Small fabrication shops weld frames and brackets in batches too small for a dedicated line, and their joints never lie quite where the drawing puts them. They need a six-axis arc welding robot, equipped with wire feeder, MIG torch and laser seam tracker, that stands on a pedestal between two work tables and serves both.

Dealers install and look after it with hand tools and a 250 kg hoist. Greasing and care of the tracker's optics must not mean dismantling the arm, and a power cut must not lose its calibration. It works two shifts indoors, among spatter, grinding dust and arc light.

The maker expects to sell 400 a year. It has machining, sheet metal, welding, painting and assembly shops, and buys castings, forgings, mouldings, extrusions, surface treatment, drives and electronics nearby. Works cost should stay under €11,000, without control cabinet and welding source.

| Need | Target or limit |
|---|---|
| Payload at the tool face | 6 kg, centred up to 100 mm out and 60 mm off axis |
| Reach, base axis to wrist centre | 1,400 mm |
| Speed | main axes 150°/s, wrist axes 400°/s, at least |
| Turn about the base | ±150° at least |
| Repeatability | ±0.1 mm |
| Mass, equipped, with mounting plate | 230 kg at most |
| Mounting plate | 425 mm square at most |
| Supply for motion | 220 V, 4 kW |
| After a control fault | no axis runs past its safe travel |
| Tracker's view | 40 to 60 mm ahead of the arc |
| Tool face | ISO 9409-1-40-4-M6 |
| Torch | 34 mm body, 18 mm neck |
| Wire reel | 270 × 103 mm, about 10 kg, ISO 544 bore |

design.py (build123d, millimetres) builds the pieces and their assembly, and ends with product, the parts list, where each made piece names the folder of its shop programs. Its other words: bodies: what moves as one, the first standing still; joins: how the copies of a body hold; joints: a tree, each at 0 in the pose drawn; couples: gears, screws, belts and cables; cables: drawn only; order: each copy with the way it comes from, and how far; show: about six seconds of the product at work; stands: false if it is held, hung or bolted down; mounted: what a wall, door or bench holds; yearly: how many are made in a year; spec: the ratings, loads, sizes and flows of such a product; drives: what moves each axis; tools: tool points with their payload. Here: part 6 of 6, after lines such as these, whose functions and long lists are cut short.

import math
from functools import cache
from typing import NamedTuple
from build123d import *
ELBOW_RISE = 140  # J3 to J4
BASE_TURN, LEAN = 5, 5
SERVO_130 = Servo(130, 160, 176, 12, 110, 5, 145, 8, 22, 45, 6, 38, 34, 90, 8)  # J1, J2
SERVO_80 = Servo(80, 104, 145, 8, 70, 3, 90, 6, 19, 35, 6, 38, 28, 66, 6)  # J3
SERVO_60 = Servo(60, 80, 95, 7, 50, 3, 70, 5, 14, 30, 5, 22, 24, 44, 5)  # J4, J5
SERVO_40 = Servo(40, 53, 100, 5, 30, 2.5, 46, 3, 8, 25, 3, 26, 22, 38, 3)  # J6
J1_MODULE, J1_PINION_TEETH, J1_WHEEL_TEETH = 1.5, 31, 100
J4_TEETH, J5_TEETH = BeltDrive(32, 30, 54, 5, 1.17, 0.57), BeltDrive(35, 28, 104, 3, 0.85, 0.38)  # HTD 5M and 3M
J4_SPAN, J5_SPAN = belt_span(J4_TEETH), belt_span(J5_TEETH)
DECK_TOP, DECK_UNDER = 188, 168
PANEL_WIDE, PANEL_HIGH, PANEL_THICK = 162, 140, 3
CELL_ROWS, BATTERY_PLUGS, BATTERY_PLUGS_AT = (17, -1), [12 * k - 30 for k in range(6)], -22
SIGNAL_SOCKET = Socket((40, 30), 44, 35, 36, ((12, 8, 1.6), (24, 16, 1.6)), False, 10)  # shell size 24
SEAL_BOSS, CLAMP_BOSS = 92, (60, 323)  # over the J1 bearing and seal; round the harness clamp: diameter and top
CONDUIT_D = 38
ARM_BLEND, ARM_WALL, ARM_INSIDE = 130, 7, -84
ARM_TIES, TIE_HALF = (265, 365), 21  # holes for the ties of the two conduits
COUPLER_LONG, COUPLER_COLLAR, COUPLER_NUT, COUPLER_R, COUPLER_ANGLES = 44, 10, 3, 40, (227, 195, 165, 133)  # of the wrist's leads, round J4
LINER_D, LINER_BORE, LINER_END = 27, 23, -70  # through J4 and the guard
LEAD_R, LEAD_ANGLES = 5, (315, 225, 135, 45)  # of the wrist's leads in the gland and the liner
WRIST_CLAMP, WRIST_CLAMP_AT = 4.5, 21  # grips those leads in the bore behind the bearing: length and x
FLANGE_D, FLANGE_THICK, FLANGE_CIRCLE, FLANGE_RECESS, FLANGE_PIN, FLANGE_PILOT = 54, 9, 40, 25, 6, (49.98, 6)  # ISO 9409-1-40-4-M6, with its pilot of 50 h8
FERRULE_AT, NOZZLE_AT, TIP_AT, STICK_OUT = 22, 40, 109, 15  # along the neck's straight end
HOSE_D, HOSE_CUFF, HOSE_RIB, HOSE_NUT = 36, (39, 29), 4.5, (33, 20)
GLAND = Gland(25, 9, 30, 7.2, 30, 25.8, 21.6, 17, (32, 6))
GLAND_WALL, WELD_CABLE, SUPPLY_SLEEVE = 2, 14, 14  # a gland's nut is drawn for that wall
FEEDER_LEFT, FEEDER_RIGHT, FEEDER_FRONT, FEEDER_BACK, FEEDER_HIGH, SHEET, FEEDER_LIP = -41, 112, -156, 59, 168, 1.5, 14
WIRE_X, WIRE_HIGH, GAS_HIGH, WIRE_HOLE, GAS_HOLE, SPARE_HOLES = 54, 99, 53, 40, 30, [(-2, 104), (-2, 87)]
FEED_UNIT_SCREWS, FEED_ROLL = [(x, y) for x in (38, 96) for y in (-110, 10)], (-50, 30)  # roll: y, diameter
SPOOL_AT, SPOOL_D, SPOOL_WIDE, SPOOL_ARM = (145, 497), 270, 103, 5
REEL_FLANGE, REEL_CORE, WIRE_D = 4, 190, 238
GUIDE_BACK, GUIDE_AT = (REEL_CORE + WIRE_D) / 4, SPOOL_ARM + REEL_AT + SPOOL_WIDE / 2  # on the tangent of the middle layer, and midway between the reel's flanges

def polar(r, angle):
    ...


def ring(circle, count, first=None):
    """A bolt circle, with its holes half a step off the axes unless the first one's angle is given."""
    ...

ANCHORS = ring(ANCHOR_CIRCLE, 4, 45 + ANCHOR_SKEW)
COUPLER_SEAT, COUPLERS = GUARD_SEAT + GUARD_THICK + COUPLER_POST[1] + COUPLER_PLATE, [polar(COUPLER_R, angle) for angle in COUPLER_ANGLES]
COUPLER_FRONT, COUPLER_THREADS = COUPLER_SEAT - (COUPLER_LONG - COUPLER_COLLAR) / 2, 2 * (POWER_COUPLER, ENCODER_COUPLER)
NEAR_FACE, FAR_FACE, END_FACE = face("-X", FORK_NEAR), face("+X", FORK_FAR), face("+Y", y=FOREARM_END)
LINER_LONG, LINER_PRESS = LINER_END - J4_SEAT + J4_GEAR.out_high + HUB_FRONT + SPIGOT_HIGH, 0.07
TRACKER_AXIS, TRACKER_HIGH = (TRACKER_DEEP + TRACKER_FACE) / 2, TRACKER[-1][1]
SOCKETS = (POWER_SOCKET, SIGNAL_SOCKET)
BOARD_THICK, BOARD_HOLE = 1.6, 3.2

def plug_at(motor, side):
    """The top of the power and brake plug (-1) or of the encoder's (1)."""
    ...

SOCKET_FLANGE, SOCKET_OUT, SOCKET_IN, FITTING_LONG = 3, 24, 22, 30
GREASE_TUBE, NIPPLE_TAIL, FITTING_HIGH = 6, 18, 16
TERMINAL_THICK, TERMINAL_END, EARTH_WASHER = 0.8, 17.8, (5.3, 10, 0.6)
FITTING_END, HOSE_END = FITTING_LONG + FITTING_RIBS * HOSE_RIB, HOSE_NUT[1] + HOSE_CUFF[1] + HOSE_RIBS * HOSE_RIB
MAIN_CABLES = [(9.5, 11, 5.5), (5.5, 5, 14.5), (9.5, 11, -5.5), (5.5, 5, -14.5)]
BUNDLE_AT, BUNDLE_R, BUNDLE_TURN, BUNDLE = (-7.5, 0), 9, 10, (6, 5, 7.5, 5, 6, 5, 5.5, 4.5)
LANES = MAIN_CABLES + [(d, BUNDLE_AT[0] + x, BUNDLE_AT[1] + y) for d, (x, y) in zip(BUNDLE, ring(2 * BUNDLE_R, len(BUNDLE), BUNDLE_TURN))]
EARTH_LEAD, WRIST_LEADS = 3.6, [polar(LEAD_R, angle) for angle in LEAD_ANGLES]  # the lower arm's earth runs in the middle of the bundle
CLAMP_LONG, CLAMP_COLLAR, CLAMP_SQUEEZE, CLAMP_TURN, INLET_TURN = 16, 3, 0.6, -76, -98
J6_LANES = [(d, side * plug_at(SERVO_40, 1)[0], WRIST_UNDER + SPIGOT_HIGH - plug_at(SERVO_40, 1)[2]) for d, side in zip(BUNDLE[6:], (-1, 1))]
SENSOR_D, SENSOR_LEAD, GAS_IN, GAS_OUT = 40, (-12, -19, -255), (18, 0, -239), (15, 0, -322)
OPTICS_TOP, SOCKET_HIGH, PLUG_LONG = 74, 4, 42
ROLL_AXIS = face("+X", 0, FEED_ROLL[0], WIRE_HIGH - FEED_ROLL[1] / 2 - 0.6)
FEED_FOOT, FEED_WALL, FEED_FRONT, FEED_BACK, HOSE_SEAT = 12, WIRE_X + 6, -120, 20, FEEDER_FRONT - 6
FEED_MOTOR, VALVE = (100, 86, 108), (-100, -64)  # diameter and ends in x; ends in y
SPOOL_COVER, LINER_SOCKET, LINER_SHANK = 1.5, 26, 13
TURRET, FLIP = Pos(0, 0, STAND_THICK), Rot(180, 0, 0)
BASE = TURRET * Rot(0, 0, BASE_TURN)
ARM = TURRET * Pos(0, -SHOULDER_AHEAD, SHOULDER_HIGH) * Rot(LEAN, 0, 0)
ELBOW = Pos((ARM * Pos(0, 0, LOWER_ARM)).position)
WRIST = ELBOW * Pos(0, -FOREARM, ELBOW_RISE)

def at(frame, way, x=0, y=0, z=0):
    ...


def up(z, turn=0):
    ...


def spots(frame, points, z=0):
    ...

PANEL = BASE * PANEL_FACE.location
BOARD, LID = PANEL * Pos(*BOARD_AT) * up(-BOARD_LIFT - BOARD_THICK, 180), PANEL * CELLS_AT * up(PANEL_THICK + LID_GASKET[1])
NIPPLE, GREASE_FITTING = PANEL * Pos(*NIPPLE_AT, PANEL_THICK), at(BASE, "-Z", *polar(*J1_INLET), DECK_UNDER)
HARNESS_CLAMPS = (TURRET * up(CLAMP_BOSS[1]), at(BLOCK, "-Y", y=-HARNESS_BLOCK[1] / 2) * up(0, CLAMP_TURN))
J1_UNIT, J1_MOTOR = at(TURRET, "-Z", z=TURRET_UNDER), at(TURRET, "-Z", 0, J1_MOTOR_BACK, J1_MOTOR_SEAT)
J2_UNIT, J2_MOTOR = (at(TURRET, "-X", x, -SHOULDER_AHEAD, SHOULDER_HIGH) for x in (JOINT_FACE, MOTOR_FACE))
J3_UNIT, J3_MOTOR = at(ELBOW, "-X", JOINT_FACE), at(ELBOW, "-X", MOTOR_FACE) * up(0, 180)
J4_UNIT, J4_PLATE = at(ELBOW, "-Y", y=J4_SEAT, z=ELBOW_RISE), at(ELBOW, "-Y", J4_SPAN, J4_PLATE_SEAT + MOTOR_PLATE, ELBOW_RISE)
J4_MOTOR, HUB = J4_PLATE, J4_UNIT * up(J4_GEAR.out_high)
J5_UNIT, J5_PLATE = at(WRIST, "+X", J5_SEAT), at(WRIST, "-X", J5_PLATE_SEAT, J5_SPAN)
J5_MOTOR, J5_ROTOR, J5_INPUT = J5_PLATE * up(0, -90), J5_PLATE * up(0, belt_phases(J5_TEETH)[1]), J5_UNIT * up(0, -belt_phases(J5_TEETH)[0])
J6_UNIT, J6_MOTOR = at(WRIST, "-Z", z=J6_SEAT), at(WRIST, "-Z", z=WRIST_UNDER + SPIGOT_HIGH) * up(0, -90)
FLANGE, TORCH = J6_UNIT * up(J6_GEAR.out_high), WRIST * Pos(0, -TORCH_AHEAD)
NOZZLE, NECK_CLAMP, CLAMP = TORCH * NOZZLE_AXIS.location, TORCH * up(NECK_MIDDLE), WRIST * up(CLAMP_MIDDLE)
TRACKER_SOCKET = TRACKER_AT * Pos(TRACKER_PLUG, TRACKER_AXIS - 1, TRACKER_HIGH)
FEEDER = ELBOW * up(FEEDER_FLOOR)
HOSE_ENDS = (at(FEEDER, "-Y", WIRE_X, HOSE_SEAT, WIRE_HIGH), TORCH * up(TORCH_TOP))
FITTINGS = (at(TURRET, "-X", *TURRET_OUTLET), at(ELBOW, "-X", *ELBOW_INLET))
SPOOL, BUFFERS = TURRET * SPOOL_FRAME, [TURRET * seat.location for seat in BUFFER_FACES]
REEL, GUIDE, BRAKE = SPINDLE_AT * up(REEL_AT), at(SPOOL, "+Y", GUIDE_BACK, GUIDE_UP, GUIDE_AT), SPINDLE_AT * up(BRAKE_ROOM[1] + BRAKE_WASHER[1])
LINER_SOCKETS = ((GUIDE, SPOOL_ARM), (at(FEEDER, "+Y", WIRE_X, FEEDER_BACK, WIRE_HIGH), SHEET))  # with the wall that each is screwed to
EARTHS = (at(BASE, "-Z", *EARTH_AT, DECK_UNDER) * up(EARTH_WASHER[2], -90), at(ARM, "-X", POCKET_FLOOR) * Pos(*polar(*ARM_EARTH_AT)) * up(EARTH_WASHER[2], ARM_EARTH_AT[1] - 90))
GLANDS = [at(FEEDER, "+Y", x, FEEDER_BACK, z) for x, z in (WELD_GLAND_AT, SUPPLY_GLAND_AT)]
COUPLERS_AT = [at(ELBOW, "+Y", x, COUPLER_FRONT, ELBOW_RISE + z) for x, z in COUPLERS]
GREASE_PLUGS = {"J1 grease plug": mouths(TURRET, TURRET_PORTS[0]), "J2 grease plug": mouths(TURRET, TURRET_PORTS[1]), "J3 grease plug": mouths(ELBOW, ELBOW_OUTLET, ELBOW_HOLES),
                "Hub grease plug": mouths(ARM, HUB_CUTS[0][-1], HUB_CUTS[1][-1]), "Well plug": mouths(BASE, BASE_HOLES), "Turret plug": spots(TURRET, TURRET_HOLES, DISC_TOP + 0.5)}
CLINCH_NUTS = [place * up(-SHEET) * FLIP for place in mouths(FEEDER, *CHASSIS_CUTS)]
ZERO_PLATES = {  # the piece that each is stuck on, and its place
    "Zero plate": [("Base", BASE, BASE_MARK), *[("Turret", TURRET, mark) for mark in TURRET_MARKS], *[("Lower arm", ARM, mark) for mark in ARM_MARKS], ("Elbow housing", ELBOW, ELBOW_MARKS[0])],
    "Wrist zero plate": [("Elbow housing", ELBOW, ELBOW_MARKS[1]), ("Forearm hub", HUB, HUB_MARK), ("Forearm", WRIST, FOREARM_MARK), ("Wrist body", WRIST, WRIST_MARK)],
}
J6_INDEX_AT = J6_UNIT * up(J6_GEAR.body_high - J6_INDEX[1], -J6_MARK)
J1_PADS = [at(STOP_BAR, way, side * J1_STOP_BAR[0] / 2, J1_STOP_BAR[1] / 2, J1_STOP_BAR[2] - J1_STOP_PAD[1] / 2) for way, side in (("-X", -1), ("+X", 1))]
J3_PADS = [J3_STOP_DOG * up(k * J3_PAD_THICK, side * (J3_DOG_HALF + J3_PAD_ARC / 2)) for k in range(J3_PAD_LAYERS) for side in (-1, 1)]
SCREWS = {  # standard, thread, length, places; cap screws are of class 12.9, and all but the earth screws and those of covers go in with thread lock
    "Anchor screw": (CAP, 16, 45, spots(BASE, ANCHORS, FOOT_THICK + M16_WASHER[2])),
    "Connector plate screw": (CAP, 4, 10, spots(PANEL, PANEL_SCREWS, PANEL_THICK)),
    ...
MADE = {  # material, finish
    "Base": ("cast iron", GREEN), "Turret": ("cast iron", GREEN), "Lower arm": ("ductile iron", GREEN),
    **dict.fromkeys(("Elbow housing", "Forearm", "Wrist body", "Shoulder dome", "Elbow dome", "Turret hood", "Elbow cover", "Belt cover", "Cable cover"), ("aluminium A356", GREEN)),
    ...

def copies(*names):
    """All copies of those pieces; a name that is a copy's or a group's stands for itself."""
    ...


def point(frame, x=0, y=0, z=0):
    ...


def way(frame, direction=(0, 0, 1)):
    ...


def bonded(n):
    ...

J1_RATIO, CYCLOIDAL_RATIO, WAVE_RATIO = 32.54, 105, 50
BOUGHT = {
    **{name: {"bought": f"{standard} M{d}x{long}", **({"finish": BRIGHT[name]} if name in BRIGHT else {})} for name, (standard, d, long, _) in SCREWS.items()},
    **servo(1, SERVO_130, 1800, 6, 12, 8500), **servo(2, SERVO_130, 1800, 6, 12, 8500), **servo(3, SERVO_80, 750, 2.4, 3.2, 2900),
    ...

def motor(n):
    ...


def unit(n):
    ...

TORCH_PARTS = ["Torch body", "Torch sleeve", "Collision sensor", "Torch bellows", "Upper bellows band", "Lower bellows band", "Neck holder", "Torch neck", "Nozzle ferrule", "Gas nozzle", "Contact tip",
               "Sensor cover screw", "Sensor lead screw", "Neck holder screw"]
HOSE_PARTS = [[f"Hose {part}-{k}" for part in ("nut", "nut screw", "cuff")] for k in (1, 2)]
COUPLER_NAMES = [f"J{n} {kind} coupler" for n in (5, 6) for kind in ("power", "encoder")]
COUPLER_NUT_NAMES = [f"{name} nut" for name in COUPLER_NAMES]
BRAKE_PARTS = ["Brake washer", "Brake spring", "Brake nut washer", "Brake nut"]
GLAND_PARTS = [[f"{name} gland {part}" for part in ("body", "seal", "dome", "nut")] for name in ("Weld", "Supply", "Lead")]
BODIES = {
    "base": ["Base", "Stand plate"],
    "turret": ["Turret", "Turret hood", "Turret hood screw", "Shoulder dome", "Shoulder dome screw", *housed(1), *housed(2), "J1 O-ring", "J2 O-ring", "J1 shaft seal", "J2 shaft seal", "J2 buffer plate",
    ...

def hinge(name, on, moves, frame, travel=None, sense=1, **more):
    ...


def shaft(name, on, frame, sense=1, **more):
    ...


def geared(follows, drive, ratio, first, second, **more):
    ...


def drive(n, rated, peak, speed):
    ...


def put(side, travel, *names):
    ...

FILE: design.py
def first(*names):
    return {"put": copies(*names)}


def screw_in(name, travel=200):
    return put(way(SCREWS[name][3][0]), travel, name)


def one_by_one(name, places, travel):
    return [put(way(place), travel, copy) for copy, place in zip(copies(name), places)]

def plug_in(name):
    return one_by_one(name, GREASE_PLUGS[name], 260)


def fit_stop(n, side):
    return [put(side, 40, f"J{n} stop block"), screw_in(f"J{n} stop screw")]


def from_the_side(name, places, lift, centre):
    """Pieces of a bolt circle that are brought in toward its centre, then set down along their axes."""
    for copy, place in zip(copies(name), places):
        axis, out = Vector(way(place)), place.position - centre.position
        yield {"put": [copy], "path": [[round(v, 3) for v in move] for move in (axis * lift, (out - axis * out.dot(axis)).normalized() * 400)]}


def group(name, *steps):
    return {"group": name, "steps": list(steps)}


def looped_on(name):  # a belt is hooked on the motor's pulley, slid onto the reducer's and tensioned by the motor's plate
    return {"put": copies(name), "in_place": "wound"}


REAR, INSIDE, UP_GUIDE = way(PANEL), way(PANEL * FLIP), way(GUIDE)
# The J5 motor's leads are plugged in first, and go through its way ahead of it.
# Before any cover goes on, the harness is drawn in and tied, and the reducers are greased. At the end the arm is hoisted onto its stand by three eyebolts, whose threads are then plugged,
# where the list brings the stand plate to the arm
ORDER = [
    first("Base"), put("+Z", 80, "J1 output pin"), *plug_in("Well plug"), put(REAR, 30, "J1 stop bar"), screw_in("J1 stop screw"), *one_by_one("J1 stop pad", J1_PADS, 20), put("+Z", 80, "J1 face O-ring"),
    group("J1 unit", first(*unit(1), "J1 centre gear"), put("+Z", 30, "J1 gear bearing inner ring", "J1 gear bearing outer ring"), put("+Z", 80, "J1 O-ring")),
    group("turret", first("Turret"), *plug_in("Turret plug"), put("-Z", 90, "J1 shaft seal"), put("-Z", 90, "@J1 unit"), screw_in("J1 case screw")),
    put("+Z", 120, "@turret"), screw_in("J1 output screw", 260), put("-Z", 200, "Cable tube O-ring"), put("-Z", 340, "Cable tube"), screw_in("Cable tube screw", 260), put("-Z", 200, "J1 grease fitting"),
    {"put": ["Harness clamp-1"], "path": [[0, 0, 30], [0, 30, 0], [0, 0, 200]]}, *[put("-Z", 200, copy) for copy in ("Harness block-1", "Harness clamp-2", "Harness block-2")], screw_in("Harness block screw"),
    put("-Z", 200, "Earth washer-1"), put("-Z", 200, "Earth terminal-1"), screw_in("Earth screw", 260),
    group("J1 motor", first(*motor(1)), put("-Z", 60, "J1 pinion"), put("-Z", 20, "J1 pinion washer"), screw_in("J1 pinion screw"), put("-Z", 70, "J1 motor O-ring")),
    put("+Z", 340, "@J1 motor"), screw_in("J1 motor screw", 300), *plug_in("J1 grease plug"),
    put("-X", 200, "J2 shaft seal"), group("J2 unit", first(*unit(2)), put("+X", 40, "J2 O-ring"), put("-X", 20, "J2 output pin")), put("-X", 160, "@J2 unit"), screw_in("J2 case screw"),
    group("J2 motor", first(*motor(2)), put("-X", 60, "J2 input gear"), put("-X", 20, *bonded(2)), screw_in("J2 input screw")), put("+X", 320, "@J2 motor"), screw_in("J2 motor screw", 260), *plug_in("J2 grease plug"),
    *[put(way(place), 30, f"J2 buffer plate-{k + 1}", f"J2 buffer rubber-{k + 1}") for k, place in enumerate(BUFFERS)], put("-X", 120, "Conduit fitting-1"), put("-X", 120, "Conduit flange-1"), screw_in("Turret fitting screw"),
    group("lower arm", first("Lower arm"), put("+X", 70, "J3 stop pin"), put("+X", 70, "J3 stop dog"), screw_in("J3 dog screw"), *one_by_one("J3 stop pad", J3_PADS, 70), put("+X", 60, "Hub O-ring")),
    put("-X", 160, "@lower arm"), screw_in("J2 output screw"), put("-X", 80, "Earth washer-2"), put("-X", 80, "Earth terminal-2"), screw_in("Arm earth screw"),
    group("J3 unit", first(*unit(3)), put("+X", 40, "J3 O-ring"), put("-X", 20, "J3 output pin")),
    group("J3 motor", first(*motor(3)), put("-X", 60, "J3 input gear"), put("-X", 20, *bonded(3)), screw_in("J3 input screw")),
    group("J4 unit", first(*unit(4), "J4 wave generator"), put("+Y", 30, "J4 ring pulley"), screw_in("J4 ring pulley screw"), put("-Y", 20, "J4 output pin")),
    group("J4 motor", first(*motor(4)), put("-Y", 50, "J4 motor plate"), screw_in("J4 motor screw"), put("-Y", 40, "J4 motor pulley"), screw_in("J4 pulley set screw")),
    group("hub", first("Forearm hub"), put("+Y", 30, "J4 stop pin"), put("-Y", 110, "Cable liner")),
    group("elbow", first("Elbow housing"), put("-X", 100, "J3 shaft seal"), put("-X", 60, "@J3 unit"), screw_in("J3 case screw"), *fit_stop(3, "-X"),
          put("+X", 260, "@J3 motor"), screw_in("J3 motor screw"), *plug_in("J3 grease plug"),
          put("-Y", 100, "@J4 unit"), screw_in("J4 case screw"), *fit_stop(4, "-Y"), put("-Y", 40, "J4 stop pad"), put("+Y", 180, "@J4 motor"), looped_on("J4 belt"), screw_in("J4 plate screw"),
          put("-Y", 110, "@hub"), screw_in("J4 output screw"), put("+Y", 140, "Belt guard"), put("+Y", 140, "Coupler post"),
          put("-X", 60, "Inlet clamp"), put("-X", 60, "Conduit fitting-2"), put("-X", 60, "Conduit flange-2"), screw_in("Elbow fitting screw")),
    put("+X", 360, "@elbow"), screw_in("J3 output screw"), *plug_in("Hub grease plug"),
    group("J5 unit", first(*unit(5), "J5 wave generator"), put("-X", 30, "J5 reducer pulley"), screw_in("J5 wheel set screw")),
    group("J5 motor", first(*motor(5)), put("-X", 50, "J5 motor plate"), screw_in("J5 motor screw"), put("-X", 40, "J5 motor pulley"), screw_in("J5 pulley set screw")),
    group("flange", first("Tool flange"), put("+Z", 20, "J6 output pin")), group("wrist", first("Wrist body"), put("-X", 20, "J5 output pin")),
    group("J6 drive", first("Wrist plate"), put("+Z", 40, *motor(6)), screw_in("J6 motor screw"), put("-Z", 40, *unit(6), "J6 wave generator"), screw_in("J6 case screw"), screw_in("J6 input screw"),
          put("-Z", 20, "@flange"), screw_in("J6 output screw")),
    group("journal", first("Bearing seat"), put("-X", 20, "Wrist bearing inner ring", "Wrist bearing outer ring", "Wrist bearing seal")),
    group("forearm", first("Forearm"), put("-Y", 120, "@wrist"), put("-X", 60, "@J5 unit"), screw_in("J5 case screw"), screw_in("J5 output screw"),
          put("-Z", 130, "@J6 drive"), screw_in("Wrist plate screw"), put("+X", 50, "Wrist clamp"), put("+X", 50, "@journal"), screw_in("Bearing seat screw"),
          put("-X", 150, "@J5 motor"), looped_on("J5 belt"), screw_in("J5 plate screw"), put("-X", 40, "Belt cover"), screw_in("Belt cover screw"), put("+X", 20, "Cable cover"), screw_in("Cable cover screw")),
    put("-Y", 40, "@forearm"), *from_the_side("Forearm screw", SCREWS["Forearm screw"][3], 30, WRIST * END_FACE.location),
    group("connectors", first("Connector plate"), put(REAR, 20, "Standoff"), put(REAR, 40, "Power socket", "Signal socket"), screw_in("Socket screw"), put(REAR, 30, "J1 grease nipple"),
          put(INSIDE, 40, "Battery board"), screw_in("Board screw")),
    group("lid", first("Battery lid"), put(REAR, 30, "Test button cap"), put(REAR, 20, "Lamp window")),
    put(REAR, 80, "@connectors"), screw_in("Connector plate screw"), put(REAR, 20, "Battery gasket"), put(REAR, 40, "@lid"), screw_in("Battery lid screw"),
    put("+Z", 200, "Turret hood"), screw_in("Turret hood screw"), put("+X", 120, "Shoulder dome"), screw_in("Shoulder dome screw"), put("+X", 100, "Elbow dome"), screw_in("Elbow dome screw"),
    group("couplers", first("Coupler plate"), put("+Y", 20, *GLAND_PARTS[2][:3]), put("-Y", 20, GLAND_PARTS[2][3]), put("+Y", 30, *COUPLER_NAMES), put("-Y", 30, *COUPLER_NUT_NAMES)),
    put("+Y", 100, "@couplers"), screw_in("Coupler plate screw"), put("+Y", 60, "Elbow cover"), screw_in("Elbow cover screw"),
    *[step for name, rows in ZERO_PLATES.items() for step in one_by_one(name, [frame * mark.place() for _, frame, mark in rows], 20)], put(way(J6_INDEX_AT, (1, 0, 0)), 20, "J6 index"),
    group("stand", first("Stand plate"), put("+Z", 40, "Base pin")), put("-Z", 40, "@stand"), *from_the_side("Anchor washer", spots(BASE, ANCHORS), 5, BASE), *from_the_side("Anchor screw", spots(BASE, ANCHORS), 50, BASE),
    screw_in("Eye thread plug", 30),
    group("feeder", first("Feeder chassis"), *one_by_one("Feeder clinch nut", CLINCH_NUTS, 20), put("+Z", 200, "Feeder floor plate"),
          put("-Y", 20, "Wire grommet", "Gas grommet"),
          {"put": copies("Feed unit foot", "Feed motor", "Feed roll", "Gas valve"), "path": [[0, 22, 0], [0, 0, 200]]}, screw_in("Feed unit screw"),
          put("+Y", 20, "Liner socket-2"), {"put": ["Liner socket nut-2"], "path": [[0, -13, 0], [0, 0, 100]]},
          *[step for parts in GLAND_PARTS[:2] for step in (put("+Y", 20, *parts[:3]), put("-Y", 12, parts[3]))]),
    put("+Z", 30, "Feeder rail"), screw_in("Rail screw"), put("+Z", 30, "@feeder"), put("+Z", 200, "Feeder washer"), screw_in("Feeder bolt", 220),
    {"put": ["Feeder nut-1"], "path": [[0, 0, -12], [0, -50, 0]]}, {"put": ["Feeder nut-2"], "path": [[0, 0, -12], [0, 80, 0]]},
    put("+Z", 200, "Feeder hood"), screw_in("Feeder hood screw"), put("-X", 40, "Feeder door"), screw_in("Feeder door screw"), put("-Y", 40, *HOSE_PARTS[0]),
    group("spool holder", first("Spool arm"), put("+X", 70, "Spool spindle"), screw_in("Spindle screw"), put(UP_GUIDE, 30, "Liner socket-1"), put(way(GUIDE * FLIP), 20, "Liner socket nut-1"),
          *[put("+X", 130, name) for name in ("Friction disc", "Reel hub", *BRAKE_PARTS)]),
    put("+X", 100, "@spool holder"), screw_in("Spool arm screw"), put("+X", 140, "Reel", "Welding wire"),
    put("+X", 30, "Spool cover washer"), put("+X", 140, "Spool cover"), put("+X", 30, "Spool cap"), screw_in("Spool cap screw"),
    group("adapter", first("Flange adapter"), put("-Z", 40, "Flange pin")), put("-Z", 40, "@adapter"),
    group("bracket", first("Torch bracket"), put("-Y", 20, "Clamp pin")), put("-Z", 40, "@bracket"), screw_in("Bracket screw"), put("-Y", 20, "Torch clamp"), screw_in("Clamp screw"),
    put("-Z", 80, *TORCH_PARTS), screw_in("Pinch screw"), put("+Z", 40, *HOSE_PARTS[1]),
    group("optics", first("Tracker lid"), put("-Y", 20, "Tracker optics"), screw_in("Optics screw")),
    group("tracker", first("Tracker case"), *[put("-Z", 10, name) for name in ("Window O-ring", "Tracker window", "Window holder")], screw_in("Window holder screw"),
          put("+Z", 30, "Tracker socket"), put("+Y", 40, "@optics"), screw_in("Tracker lid screw"),
          put("-X", 20, "Neck block"), screw_in("Tracker screw"), put("+Y", 30, "Spatter shield"), screw_in("Shield screw")),
    put("+Y", 30, "Neck shell-1"), put("-Y", 30, "Cap shell"), put("+Y", 60, "@tracker"), put("-Y", 30, "Neck cap"), screw_in("Neck cap screw"), put("+Z", 20, "Tracker plug"),
]

# Electrics. The cabinet is left out: it holds six servo drives, the 24 V supply and the safety relay, whose stop buttons cut the drives and drop the brakes.
#   Motor rail, 220 V three-phase from each axis' drive, through the power socket and that axis' power cable, with earth:
#     J1 and J2 7.5 A rated, 22 A peak (1.5 mm2); J3 4 A, 12 A (0.75 mm2); J4 and J5 1.5 A, 4.5 A; J6 1 A, 3 A (0.35 mm2).
#     Each phase of J1 and J2 has two of the power socket's 13 A pins. The drives limit each current, and the cabinet has the fuses.
#   Earth, one conductor to a contact: each motor's earth core has a pin of its own (J1 and J2 two, like their phases), runs on to its drive's earth terminal, and earths the link that carries the motor.
#     So phases take 24 of the 48 pins, brakes 12 and earth cores 8. The two 23 A earth pins carry 2.5 mm2 each: one to a screw in the base, one up the harness to a screw in the lower arm.
#   Brake rail, 24 V from each drive's brake output, two cores of the same cable: J1 and J2 0.8 A, J3 0.5 A, J4 to J6 0.3 A.
#   Encoder rail, 5 V 0.1 A each from the drive's feedback input, with the serial pair, through the signal socket and that axis' encoder cable.
#   Backup rail, 3.6 V 0.1 mA each from the battery board, by six leads that join the encoder cables at the signal socket. Either of its two cells holds it while the other is changed.
#   From the welding source, on the outside: 350 A by a 50 mm2 cable to the torch socket, and in a sleeve beside it gas, the tacho's pair and 24 V for the feed motor (3.5 A) and the gas valve (0.3 A).
#   The collision sensor's contact, 24 V 10 mA, runs in the torch hose's control pair, by a pigtail from its cuff into the feeder, and in that sleeve to the safety relay.
#   The tracker has 12 V 0.4 A and Ethernet by its own lead; two shells keep its case off the live neck.
def leg(body, frame, *points):
    """Points of a cable's way in a frame; three more figures give the direction there."""
    return [(body, Vector(point(frame, *p[:3])), Vector(way(frame, p[3:])).normalized() if len(p) > 3 else None) for p in points]


def bend(centre, first, second, *angles):
    """Points and directions on a round bend, whose radii at 0 and 90 degrees are given."""
    centre, first, second = Vector(centre), Vector(first), Vector(second)
    return [(*(centre + first * c + second * s), *(second * c - first * s)) for c, s in (polar(1, a) for a in angles)]


def aimed(route):
    chords = [(b[1] - a[1]).normalized() for a, b in zip(route, route[1:])]
    return [(body, p, d or (m + n).normalized()) for (body, p, d), m, n in zip(route, chords[:1] + chords, chords + chords[-1:])]


def lane(route, r, angle):
    """The way of one cable of a bundle, which keeps its place beside the others."""
    side, out = Vector(*polar(1, BUNDLE_TURN), 0.1), []
    for body, p, d in aimed(route):
        side = (side - d * side.dot(d)).normalized()
        u, v = polar(r, angle)
        out.append((body, p + side * u + d.cross(side) * v, d))
    return out


def cable(d, finish, *legs):
    return {"d": d, "finish": finish, "through": [[body, [round(v, 2) for v in p], [round(v, 4) for v in n]] for body, p, n in aimed([p for points in legs for p in points])]}


def tie(route, k, d, *leads):
    """A tie round a hose at one point of its way, and round the leads that pass there."""
    body, centre, along = aimed(route)[k]
    on = Plane(centre, z_dir=along)
    rounds = [(Vector(), d / 2 + 1.5), *[(on.to_local_coords(p), max(size / 2 + 1.5, 6)) for lead, size in leads for _, p, _ in lead if (p - centre).length < 50]]
    corners = [max((Vector(c.X, c.Y) + Vector(*polar(r, a)) for c, r in rounds), key=Vector(*polar(1, a)).dot) for a in range(0, 361, 45)]
    return cable(2, WHITE, leg(body, on.location, *[(p.X, p.Y, 0, *polar(1, 45 * n + 90), 0) for n, p in enumerate(corners)]))


def arm_tie(z):
    """A tie through the lower arm's inner wall, round the conduit that lies on it."""
    out, far = ARM_INSIDE + 1.3, CONDUIT_X - CONDUIT_D / 2 - 1.3
    side = [(out, TIE_HALF - 6, z, 0, 1, 0), (out - 6, TIE_HALF, z, -1, 0, 0), (CONDUIT_X, TIE_HALF - 0.7, z, -1, 0, 0)]
    return cable(2, WHITE, leg("lower arm", ARM, *side, (far, 0, z, 0, -1, 0), *[(x, -y, z, -u, v, 0) for x, y, z, u, v, _ in side[::-1]], side[0]))


def at_plug(body, frame, motor, side, d):
    """A cable's end: along the motor in an angled plug, on J5 within the motor's outline, or straight into the plug's top."""
    x, y, z = plug_at(motor, side)
    if frame is J5_MOTOR:
        return leg(body, frame, (x, y - d / 2 - 1, z - 0.1 * motor.frame, 0, 0, 1))
    return leg(body, frame, (x, y + d / 2 + 1, z + 35, 0, 0, -1), (x, y + d / 2, z, 0, 0, -1)) if motor.frame > SERVO_60.frame else leg(body, frame, (x, y, z, 0, -1, 0))


def from_socket(side, k, earth=False):
    """The start of an axis' cable behind its socket, or of an earth lead at its pin."""
    socket = SOCKETS[side > 0]
    u, v = (ring(*socket.contacts[0][:2]) if earth else ring(0.6 * socket.hole, 6, 45 + 15 * side))[k]
    return leg("base", PANEL * Pos(*socket.at, PANEL_THICK - SOCKET_IN), (u, v, 0, 0, 0, -1))


# From its clamp on the turret the harness hangs down the tube and lies in a free coil to its clamp in the base, so that J1 winds and twists 0.7 m of it: 240 degrees a metre, in robot cable for 360.
FREE_COIL = (leg("turret", TURRET, (0, 0, CLAMP_BOSS[1] - CLAMP_LONG, 0, 0, -1), (0, 0, DECK_UNDER - 20, 0, 0, -1)) +
             leg("base", BASE, (-14, 14, 84), (-62, 28, 44), (-112, -12, 40), (-98, -74, 60), (-30, -118, 90), (50, -106, 116), (101, -62, 127)) +
             leg("base", HARNESS_CLAMPS[1], (0, 0, CLAMP_COLLAR, 0, 0, -1), (0, 0, -CLAMP_LONG, 0, 0, -1)) + leg("base", BASE, (72, 82, 112, -0.72, 0.6, -0.35)))


def up_the_tube(x, y):
    return [(body, p, -along) for body, p, along in lane(FREE_COIL, math.hypot(x, y), BUNDLE_TURN - math.degrees(math.atan2(y, x)))[::-1]]


def off_the_clamp(x, y):
    return leg("turret", HARNESS_CLAMPS[0], (x, y, 0, 0, 0, 1))


POWER, SIGNAL, EARTH, WHITE, RUBBER = "#e07818 plastic", "#2e8b4a plastic", "#a8c020 plastic", "#ecebe6 plastic", "black rubber"
CONDUIT_X = ARM_INSIDE - ARM_WALL - CONDUIT_D / 2
LOWER_LOOP = (leg("turret", FITTINGS[0], (0, 0, FITTING_END, 0, 0, 1)) + leg("turret", TURRET, (-229, -48, 298, -0.3, -0.92, -0.25), (-228, -175, 300)) +
              leg("lower arm", ARM, (-216, -42, 0), (-202, -9, 66), (-176, -1, 120, 0.5, 0.05, 0.85), (CONDUIT_X, 0, ARM_TIES[0] + 15, 0, 0, 1)))
UPPER_LOOP = (leg("lower arm", ARM, (CONDUIT_X, 0, ARM_TIES[1] - 15, 0, 0, 1), (-176, 0, 519, -0.75, 0, 0.66)) + leg("elbow", ELBOW, (-254, -16, -22), (-238, -42, 92)) +
              leg("elbow", FITTINGS[1], (0, 0, FITTING_END, 0, 0, -1)))
TO_THE_ARM = off_the_clamp(*BUNDLE_AT) + leg("turret", TURRET, (-40, 12, 358, -0.93, 0.36, 0)) + leg("turret", FITTINGS[0], (0, 0, 0, 0, 0, 1)) + LOWER_LOOP
HARNESS = TO_THE_ARM + UPPER_LOOP + leg("elbow", FITTINGS[1], (0, 0, -CLAMP_LONG, 0, 0, -1))
FAN_OUT = [[(-4, -48, 162), (32, -21, 194)], [(-5, -56, 155), (50, -19, 194)], [(-8, -53, 125), (14, -27, 108), (25, 6, 56)], [(-32, -44, 112), (-6, -31, 84), (20, -18, 57)],
           [(-35, -38, 118)], [], [], [(-36, -48, 154)]]  # in the elbow, to the J4 and J3 motors and the four couplers
TORCH_HOSE = (leg("elbow", HOSE_ENDS[0], (0, 0, HOSE_END, 0, 0, 1)) + leg("elbow", WRIST, (68, 130, 175)) + leg("forearm", WRIST, (52, -62, 131)) + leg("wrist", WRIST, (12, -130, 12)) + leg("tool", WRIST, (1, -113, -58)) +
              leg("tool", HOSE_ENDS[1], (0, 0, HOSE_END, 0, 0, -1)))
# the outer cables come up from the floor, where the slack for J1 lies; that is left out
DRESS = (leg("base", TURRET, (-330, 260, -12, 0, -1, 0), (-300, 90, 60)) + leg("turret", TURRET, (-262, -60, 240), (-255, -200, 305)) +
         leg("lower arm", ARM, (-232, -66, 10), (-207, -44, 140), (-203, -28, 300), (-206, -30, 450)) + leg("elbow", ELBOW, (-250, -46, -20), (-232, -70, 78), (-170, -10, 108)))

TRACKER_LEAD = (lane(DRESS, 11, 90) + leg("elbow", ELBOW, (-70, 0, 175), (-88, -46, 244), (-117, -116, 311), (-99, -156, 372), (-39, -181, 407), (26, -190, 412), (72, -230, 392)) +
                leg("elbow", WRIST, (72, 130, 204)) + leg("forearm", WRIST, (46, -78, 143)) + leg("wrist", WRIST, (-12, -144, 12)) +
                leg("tool", WRIST, (-48, -108, -100), (-80, -82, -160), (-60, -112, -208), (-4, -149, -204), (58, -134, -172), (84, -100, -176)) +
                leg("tool", TRACKER_SOCKET, (0, 0, SOCKET_HIGH + PLUG_LONG, 0, 0, -1)))
SUPPLY = lane(DRESS, (WELD_CABLE + SUPPLY_SLEEVE + 1) / 2, -50)
SENSOR_WIRE = leg("tool", TORCH, (-16, 11, -142, -0.8, 0.6, 0), (-42, 28, -160), (-48, 22, -195), (-49, 2, -238), (SENSOR_LEAD[0] - 4, *SENSOR_LEAD[1:], 1, 0, 0))
TIED = ((DRESS, WELD_CABLE), (SUPPLY, SUPPLY_SLEEVE), (TRACKER_LEAD, 7))


def through_gland(k):
    return leg("elbow", GLANDS[k], (0, 0, 34, 0, 0, -1), (0, 0, -10, 0, 0, -1))


def main_axis(k, side, frame, *between):
    d, x, y = LANES[k]
    return cable(d, SIGNAL if side > 0 else POWER, from_socket(side, k // 2), up_the_tube(x, y), off_the_clamp(x, y), leg("turret", TURRET, *between), at_plug("turret", frame, SERVO_130, side, d))


def up_the_arm(k, side):
    return from_socket(side, 2 + k // 2) + up_the_tube(*LANES[len(MAIN_CABLES) + k][1:]) + lane(HARNESS, BUNDLE_R, 45 * k) + leg("elbow", ELBOW, *FAN_OUT[k])


def arm_axis(k, side, frame, motor):
    return cable(BUNDLE[k], SIGNAL if side > 0 else POWER, up_the_arm(k, side), at_plug("elbow", frame, motor, side, BUNDLE[k]))


def wrist_axis(k, side, frame, motor, body, *legs):
    """Two cables: the harness up to a coupler, and the lead from there through the gland and J4."""
    d, colour, (x, z), (u, v) = BUNDLE[k], SIGNAL if side > 0 else POWER, COUPLERS[k - 4], WRIST_LEADS[k - 4]
    turn = bend(((x + u) / 2, COUPLER_SEAT + GLAND.high, (z + v) / 2), ((x - u) / 2, 0, (z - v) / 2), (0, math.dist((x, z), (u, v)) / 2, 0), *range(0, 181, 45))
    loop = leg("elbow", ELBOW * up(ELBOW_RISE), (x, COUPLER_FRONT + COUPLER_LONG, z, 0, 1, 0), *turn, (u, LINER_END - LINER_LONG, v, 0, -1, 0))
    return [cable(d, colour, up_the_arm(k, side), leg("elbow", COUPLERS_AT[k - 4], (0, 0, 0, 0, 0, 1))), cable(d, colour, loop, *legs, at_plug(body, frame, motor, side, d))]


def behind_j5_motor(side):
    """A turn on the cable side, into the plug that looks that way."""
    x, y, z = (WRIST.inverse() * Pos(at_plug("forearm", J5_MOTOR, SERVO_60, side, BUNDLE[4 + (side > 0)])[0][1])).position
    return leg("forearm", WRIST, (1, 198, 5 * side, 0, -1, 0), *bend((x, y + 18.5, z), (18.5, 0, 0), (0, -18.5, 0), *range(-60, 61, 30)))


# The J6 leads are gripped in the elbow's gland and in the wrist's clamp, and lie free between them in braided sleeves. They cross J4 and J5 on the axes, so that neither joint bends them:
# at the limits of both, 270 degrees twist 0.76 m of robot cable for 360 degrees a metre. Their bends in that length are wide, and stand still.
J6_SLACK = [(415, 11, 14), (385, 25, 49), (355, 33, 76), (325, 34, 118), (295, 33, 175), (265, 34, 237), (235, 33, 282), (205, 23, 324), (175, 27, 431)]  # y, radius and angle of a loose turn in the forearm
J6_BEND, J6_SPREAD = 44, (12, -32)  # radius and angles of their bends in the cable cover


def to_the_wrist(side):
    """A loose turn in the forearm, past the J5 motor into the cable cover, and in one wide bend onto J5."""
    k, x = int(side > 0), WRIST_CLAMP_AT + WRIST_CLAMP
    (_, y, z), (v, w) = J6_LANES[k], polar(J6_BEND, J6_SPREAD[k])
    slack = [tuple(Vector(r, along).rotate(Axis.Y, angle - LEAD_ANGLES[2 + k])) for along, r, angle in J6_SLACK]
    return (leg("forearm", WRIST, *slack, (38, 145, -24 * side), (63, J5_SPAN, -22 * side), *bend((x, y + v, z + w), (J6_BEND, 0, 0), (0, -v, -w), 0, 30, 60)) +
            leg("wrist", WRIST, (x, y, z, -1, 0, 0)))


CABLES = [
    main_axis(0, -1, J1_MOTOR, (5, 11, 353), (-8, 22, 374)), main_axis(1, 1, J1_MOTOR, (8, 20, 351), (12, 26, 372)),
    main_axis(2, -1, J2_MOTOR, (14, -22, 356), (14, -70, 364), (10, -130, 370), (38, -174, 384)), main_axis(3, 1, J2_MOTOR, (8, -26, 344), (24, -62, 350), (36, -115, 372)),
    *[arm_axis(k, side, J4_MOTOR, SERVO_60) for k, side in enumerate((-1, 1))], *[arm_axis(2 + k, side, J3_MOTOR, SERVO_80) for k, side in enumerate((-1, 1))],
    *[lead for k, side in enumerate((-1, 1)) for lead in wrist_axis(4 + k, side, J5_MOTOR, SERVO_60, "forearm", behind_j5_motor(side))],
    *[lead for k, side in enumerate((-1, 1)) for lead in wrist_axis(6 + k, side, J6_MOTOR, SERVO_40, "wrist", to_the_wrist(side))],
    *[cable(2, "#c0281e plastic", leg("base", BOARD, *bend((x, BATTERY_PLUGS_AT - 6.5, BOARD_THICK + 7), (0, 6.5, 0), (0, 0, 6.5), *range(0, 181, 45)), (x, BATTERY_PLUGS_AT - 13, -6, 0, 0, -1)),
            leg("base", PANEL * Pos(*SIGNAL_SOCKET.at), (-x / 6 - 4, -14, -36), (-x / 6, 0, PANEL_THICK - SOCKET_IN, 0, 0, 1))) for x in BATTERY_PLUGS],
    cable(EARTH_LEAD, EARTH, from_socket(-1, 1, True), leg("base", EARTHS[0], (TERMINAL_END + 22, 0, 9, -1, 0, -0.5), (TERMINAL_END - 6, 0, 2, -1, 0, 0))),
    cable(EARTH_LEAD, EARTH, from_socket(-1, 0, True), up_the_tube(*BUNDLE_AT), TO_THE_ARM, leg("lower arm", ARM, (-121, 17, 303, -0.6, 0.8, 0), (-134, 33, 281, -0.1, 0, -1), (-146, 23, 165, 0, -0.1, -1), (-148, 12, 88)),
          leg("lower arm", EARTHS[1], (TERMINAL_END, 0, 2, -1, 0, 0), (TERMINAL_END - 6, 0, 2, -1, 0, 0))),
    # grease for J1, which rises through the reducer and leaves at the back of the turret
    cable(GREASE_TUBE, "clear", leg("base", NIPPLE, (0, 0, -NIPPLE_TAIL, 0, 0, -1)), leg("base", BASE, (-42, 85, 118)), leg("base", GREASE_FITTING, (0, 0, FITTING_HIGH, 0, 0, -1))),
    # both conduits and the torch hose are corrugated all along, and drawn so only at their ends
    cable(CONDUIT_D, RUBBER, LOWER_LOOP), cable(CONDUIT_D, RUBBER, UPPER_LOOP), cable(HOSE_D, RUBBER, TORCH_HOSE),
    # weld current, gas and the feeder's leads, and their branches in the feeder
    cable(WELD_CABLE, RUBBER, DRESS, leg("elbow", FEEDER, (-100, 75, -95), (-45, 150, 0)), through_gland(0), leg("elbow", FEEDER, (-14, -84, 90, 0, -1, 0.25), (WIRE_X - 15, -135, WIRE_HIGH, 1, 0, 0))),
    cable(SUPPLY_SLEEVE, RUBBER, SUPPLY, leg("elbow", FEEDER, (-103, 52, -144), (-52, 139, -69), (31, 151, 22)), through_gland(1)),
    cable(6, POWER, leg("elbow", FEEDER, (WIRE_X + 3.5, FEEDER_BACK - 10, GAS_HIGH + 1.5, 0.3, -1, 0.2), (97, 0, 84, 0, -1, 0))),
    cable(6, "clear", leg("elbow", FEEDER, (WIRE_X - 3, FEEDER_BACK - 10, GAS_HIGH - 1.5, 0, -1, 0), (WIRE_X - 4, VALVE[1], GAS_HIGH, 0, -1, 0))),
    cable(2.5, POWER, leg("elbow", FEEDER, (WIRE_X + 2, FEEDER_BACK - 10, GAS_HIGH - 4, 0, -1, 0), (WIRE_X - 2, 0, 36), (WIRE_X - 4, sum(VALVE) / 2 + 9.5, 30, 0, -1, 0))),
    cable(7, WHITE, leg("elbow", FEEDER, (WIRE_X - 4, VALVE[0], GAS_HIGH, 0, -1, 0), (WIRE_X, FEEDER_FRONT - 6, GAS_HIGH, 0, -1, 0), (WIRE_X + 2, -225, 66), (WIRE_X, -285, 84))),
    # the wire, from the reel through its liner to the rolls; the liner's loop is long enough for the ranges of J2 and J3 together
    cable(1.2, "copper", leg("turret", SPOOL, (*polar(WIRE_D / 2, 4), GUIDE_AT)), leg("turret", GUIDE, (0, 0, -LINER_SHANK, 0, 0, 1))),
    cable(8, "#34363a plastic", leg("turret", GUIDE, (0, 0, LINER_SOCKET, 0, 0, 1)), leg("turret", TURRET, (128, 440, 862)),
          leg("elbow", ELBOW, (-5, 880, 40), (-52, 950, 330), (-20, 740, 490), (30, 400, 420)), leg("elbow", LINER_SOCKETS[1][0], (0, 0, LINER_SOCKET, 0, 0, -1))),
    cable(5, "#34363a plastic", leg("elbow", LINER_SOCKETS[1][0], (0, 0, -LINER_SHANK, 0, 0, -1)), leg("elbow", FEEDER, (WIRE_X, FEED_BACK + 12, WIRE_HIGH, 0, -1, 0))),
    # the tracker's lead
    cable(7, RUBBER, TRACKER_LEAD),
    cable(4, RUBBER, leg("tool", TRACKER_SOCKET, (0, 0, -12, 0, 0, -1), (0, 0, OPTICS_TOP - TRACKER_HIGH, 0, 0, -1))),
    # the collision sensor's lead with its sleeve, its pigtail from the hose to the supply sleeve, and the gas hose round the bellows
    cable(5, WHITE, SENSOR_WIRE), cable(8, "#34363a plastic", aimed(SENSOR_WIRE)[1:4]),
    cable(4, RUBBER, leg("elbow", FEEDER, (WIRE_X + 9, HOSE_SEAT - 38, WIRE_HIGH - 17, 0.45, 0.2, -0.85), (WIRE_X + 11, HOSE_SEAT - 20, GAS_HIGH + 8), (WIRE_X + 2, FEEDER_FRONT, GAS_HIGH + 7, -0.3, 1, 0),
                         (WIRE_X - 19, VALVE[0], GAS_HIGH + 5, 0, 1, 0), (WIRE_X - 19, VALVE[1] + 20, GAS_HIGH + 5, 0, 1, 0), (WIRE_X - 2, FEEDER_BACK - 10, GAS_HIGH + 4, 0, 1, 0))),
    cable(12, "#d8d4cc plastic", leg("tool", TORCH, (*GAS_IN, 1, -0.2, -0.9), (43, -6, -280, 0, 0, -1), (*GAS_OUT, -1, 0.2, -0.9))),
    *[tie(TORCH_HOSE, k, HOSE_D, *TIED) for k in (0, 1, 2, 4)], *[tie(loop, k, CONDUIT_D, *TIED) for loop, points in ((LOWER_LOOP, (2, 3, 4)), (UPPER_LOOP, (2, 3))) for k in points], *map(arm_tie, ARM_TIES),
]


def pose(seconds, *angles, wire=0, **more):
    return {"move": {**{f"J{n + 1}": a for n, a in enumerate(angles)}, "feed roll": wire, "reel": round(wire * FEED_ROLL[1] / WIRE_D)}, "seconds": seconds, **more}


SHOW = [
    pose(0.9, -85, 5, 0, 0, -10, 0), pose(0.6, -95, 24, 2, 12, -28, -20), pose(1.4, -72, 30, -6, -12, -26, 15, wire=900, steady=True), pose(0.4, -70, 10, -8, 0, -5, 0, wire=900),
    pose(1.2, 78, 12, -6, 0, -8, 0, wire=900), pose(0.5, 76, 22, 8, 20, -32, -40, wire=900), pose(1.2, 88, 26, 2, -20, -30, 40, wire=1700, steady=True), pose(0.9, 0, 0, 0, 0, 0, 0, wire=1700),
]
PRESSED = {"Feeder clinch nut": "Feeder chassis", "Base pin": "Stand plate", "Clamp pin": "Torch bracket", "J3 stop pin": "Lower arm", "J4 stop pin": "Forearm hub",
           "J1 output pin": "Base", "J5 output pin": "Wrist body", "J6 output pin": "Tool flange", **{f"J{n} output pin": f"J{n} reducer output" for n in (2, 3, 4)}}

PADDED = {"J1 stop pad": 2 * ["J1 stop bar-1"], "J3 stop pad": len(J3_PADS) * ["J3 stop dog-1"], "J4 stop pad": 2 * ["J4 stop block-1"]}

product = {
    "name": "Six-axis arc welding robot with laser seam tracker",
    "yearly": 400,
    "pieces": {**{name: {"folder": name.lower().replace(" ", "_"), "material": material, "finish": finish} for name, (material, finish) in MADE.items()}, **BOUGHT},
    "bodies": {body: copies(*names) for body, names in BODIES.items()},
    "joins": [*[[copy, "Connector plate-1", "press"] for copy in copies("Standoff")], ["Wrist bearing inner ring-1", "Bearing seat-1", "press"],
              ["J1 shaft seal-1", "Turret-1", "press"], ["J2 shaft seal-1", "Turret-1", "press"], ["J3 shaft seal-1", "Elbow housing-1", "press"], ["Cable liner-1", "Forearm hub-1", "press"],
              ["Harness clamp-1", "Turret-1", "press"], ["Inlet clamp-1", "Elbow housing-1", "press"], ["Wrist clamp-1", "Wrist body-1", "press"],
              ["Test button cap-1", "Battery lid-1", "snap"], ["Lamp window-1", "Battery lid-1", "snap"],
              ["Harness clamp-2", "Harness block-1", "clamp"], ["Flange pin-1", "Flange adapter-1", "press"], ["Torch sleeve-1", "Torch clamp-1", "clamp"],
              *[[copy, f"{seat}-1", "press"] for name, seat in PRESSED.items() for copy in copies(name)],
              *[[copy, f"{row[0]}-1", "glue"] for name, rows in ZERO_PLATES.items() for copy, row in zip(copies(name), rows)], ["J6 index-1", "J6 reducer case-1", "glue"],
              *[[copy, block, "glue"] for name, blocks in PADDED.items() for copy, block in zip(copies(name), blocks)]],
    # The ranges are the controller's, counted from the pose. J1 to J4 have a buffered stop just past each end; J5 and J6 still lack theirs, and the model can't be released until they are in; J6 will then turn less than 180 degrees each way.
    # The controller also keeps the torch off the arm, and its hose from winding round the wrist
    "joints": [
        hinge("J1", "base", "turret", J1_UNIT, (-170 + BASE_TURN, 170 + BASE_TURN), -1),
        hinge("J2", "turret", "lower arm", J2_UNIT, (-70 - LEAN, 150 - LEAN), -1),
        hinge("J3", "lower arm", "elbow", J3_UNIT, (-90 + LEAN, 80 + LEAN), -1),
        hinge("J4", "elbow", "forearm", J4_UNIT, (-150, 150)),
        hinge("J5", "forearm", "wrist", at(WRIST, "+X"), (-120 - 90, 120 - 90)),
        hinge("J6", "wrist", "tool", FLANGE, (-360, 360)),
        shaft("J1 input", "turret", J1_UNIT, -1), shaft("J1 rotor", "turret", J1_MOTOR, -1), shaft("J2 rotor", "turret", J2_MOTOR, -1), shaft("J3 rotor", "elbow", J3_MOTOR, -1),
        shaft("J4 input", "elbow", J4_UNIT), shaft("J4 rotor", "elbow", J4_MOTOR), shaft("J5 input", "forearm", J5_UNIT), shaft("J5 rotor", "forearm", J5_MOTOR, -1), shaft("J6 rotor", "wrist", J6_MOTOR),
        shaft("feed roll", "elbow", FEEDER * ROLL_AXIS.offset(FEED_WALL).location),
        shaft("reel", "turret", REEL * up(SPOOL_WIDE / 2), holds_by=copies("Friction disc", "Reel hub")),
    ],
    "couples": [
        geared("J1 input", "J1", -J1_RATIO, "J1 centre gear", "J1 reducer output", unit=True),
        geared("J1 rotor", "J1 input", -J1_WHEEL_TEETH / J1_PINION_TEETH, "J1 pinion", "J1 centre gear"),
        geared("J2 rotor", "J2", CYCLOIDAL_RATIO, "J2 input gear", "J2 reducer output", unit=True),
        geared("J3 rotor", "J3", -CYCLOIDAL_RATIO, "J3 input gear", "J3 reducer output", unit=True),
        geared("J4 input", "J4", -WAVE_RATIO, "J4 wave generator", "J4 reducer output", unit=True),
        geared("J4 rotor", "J4 input", J4_TEETH.wheel / J4_TEETH.pinion, "J4 motor pulley", "J4 ring pulley", belt="J4 belt-1"),
        geared("J5 input", "J5", -WAVE_RATIO, "J5 wave generator", "J5 reducer output", unit=True),
        geared("J5 rotor", "J5 input", J5_TEETH.wheel / J5_TEETH.pinion, "J5 motor pulley", "J5 reducer pulley", belt="J5 belt-1"),
        geared("J6 rotor", "J6", -WAVE_RATIO, "J6 wave generator", "J6 reducer output", unit=True),
    ],
    # each rating is the lesser of the reducer's and of the motor's torque through the gearing, less its losses
    "drives": [drive(1, 490, 1225, 175), drive(2, 535, 1500, 175), drive(3, 210, 610, 210), drive(4, 24, 70, 450), drive(5, 16, 34, 450), drive(6, 5.4, 18, 630),
               {"joint": "feed roll", "by": copies("Feed motor", "Feed roll"), "rated": 4, "peak": 6, "speed": 1100}],
    "tools": [{"on": "Tool flange-1", "at": point(FLANGE, z=FLANGE_THICK), "payload_kg": 6}],
    "cables": CABLES,
    "order": ORDER,
    "show": SHOW,
    "stands": False,
    "mounted": copies("Stand plate"),
    "spec": {"grams": 197000,
             "watts": 4000, "volts": 220,
             "flows": [{"of": "shielding gas", "bar": 0.2, "in": point(HOSE_ENDS[1], z=HOSE_END - 3), "out": point(NOZZLE, 5.3, 0, TIP_AT - 8)}]},
}
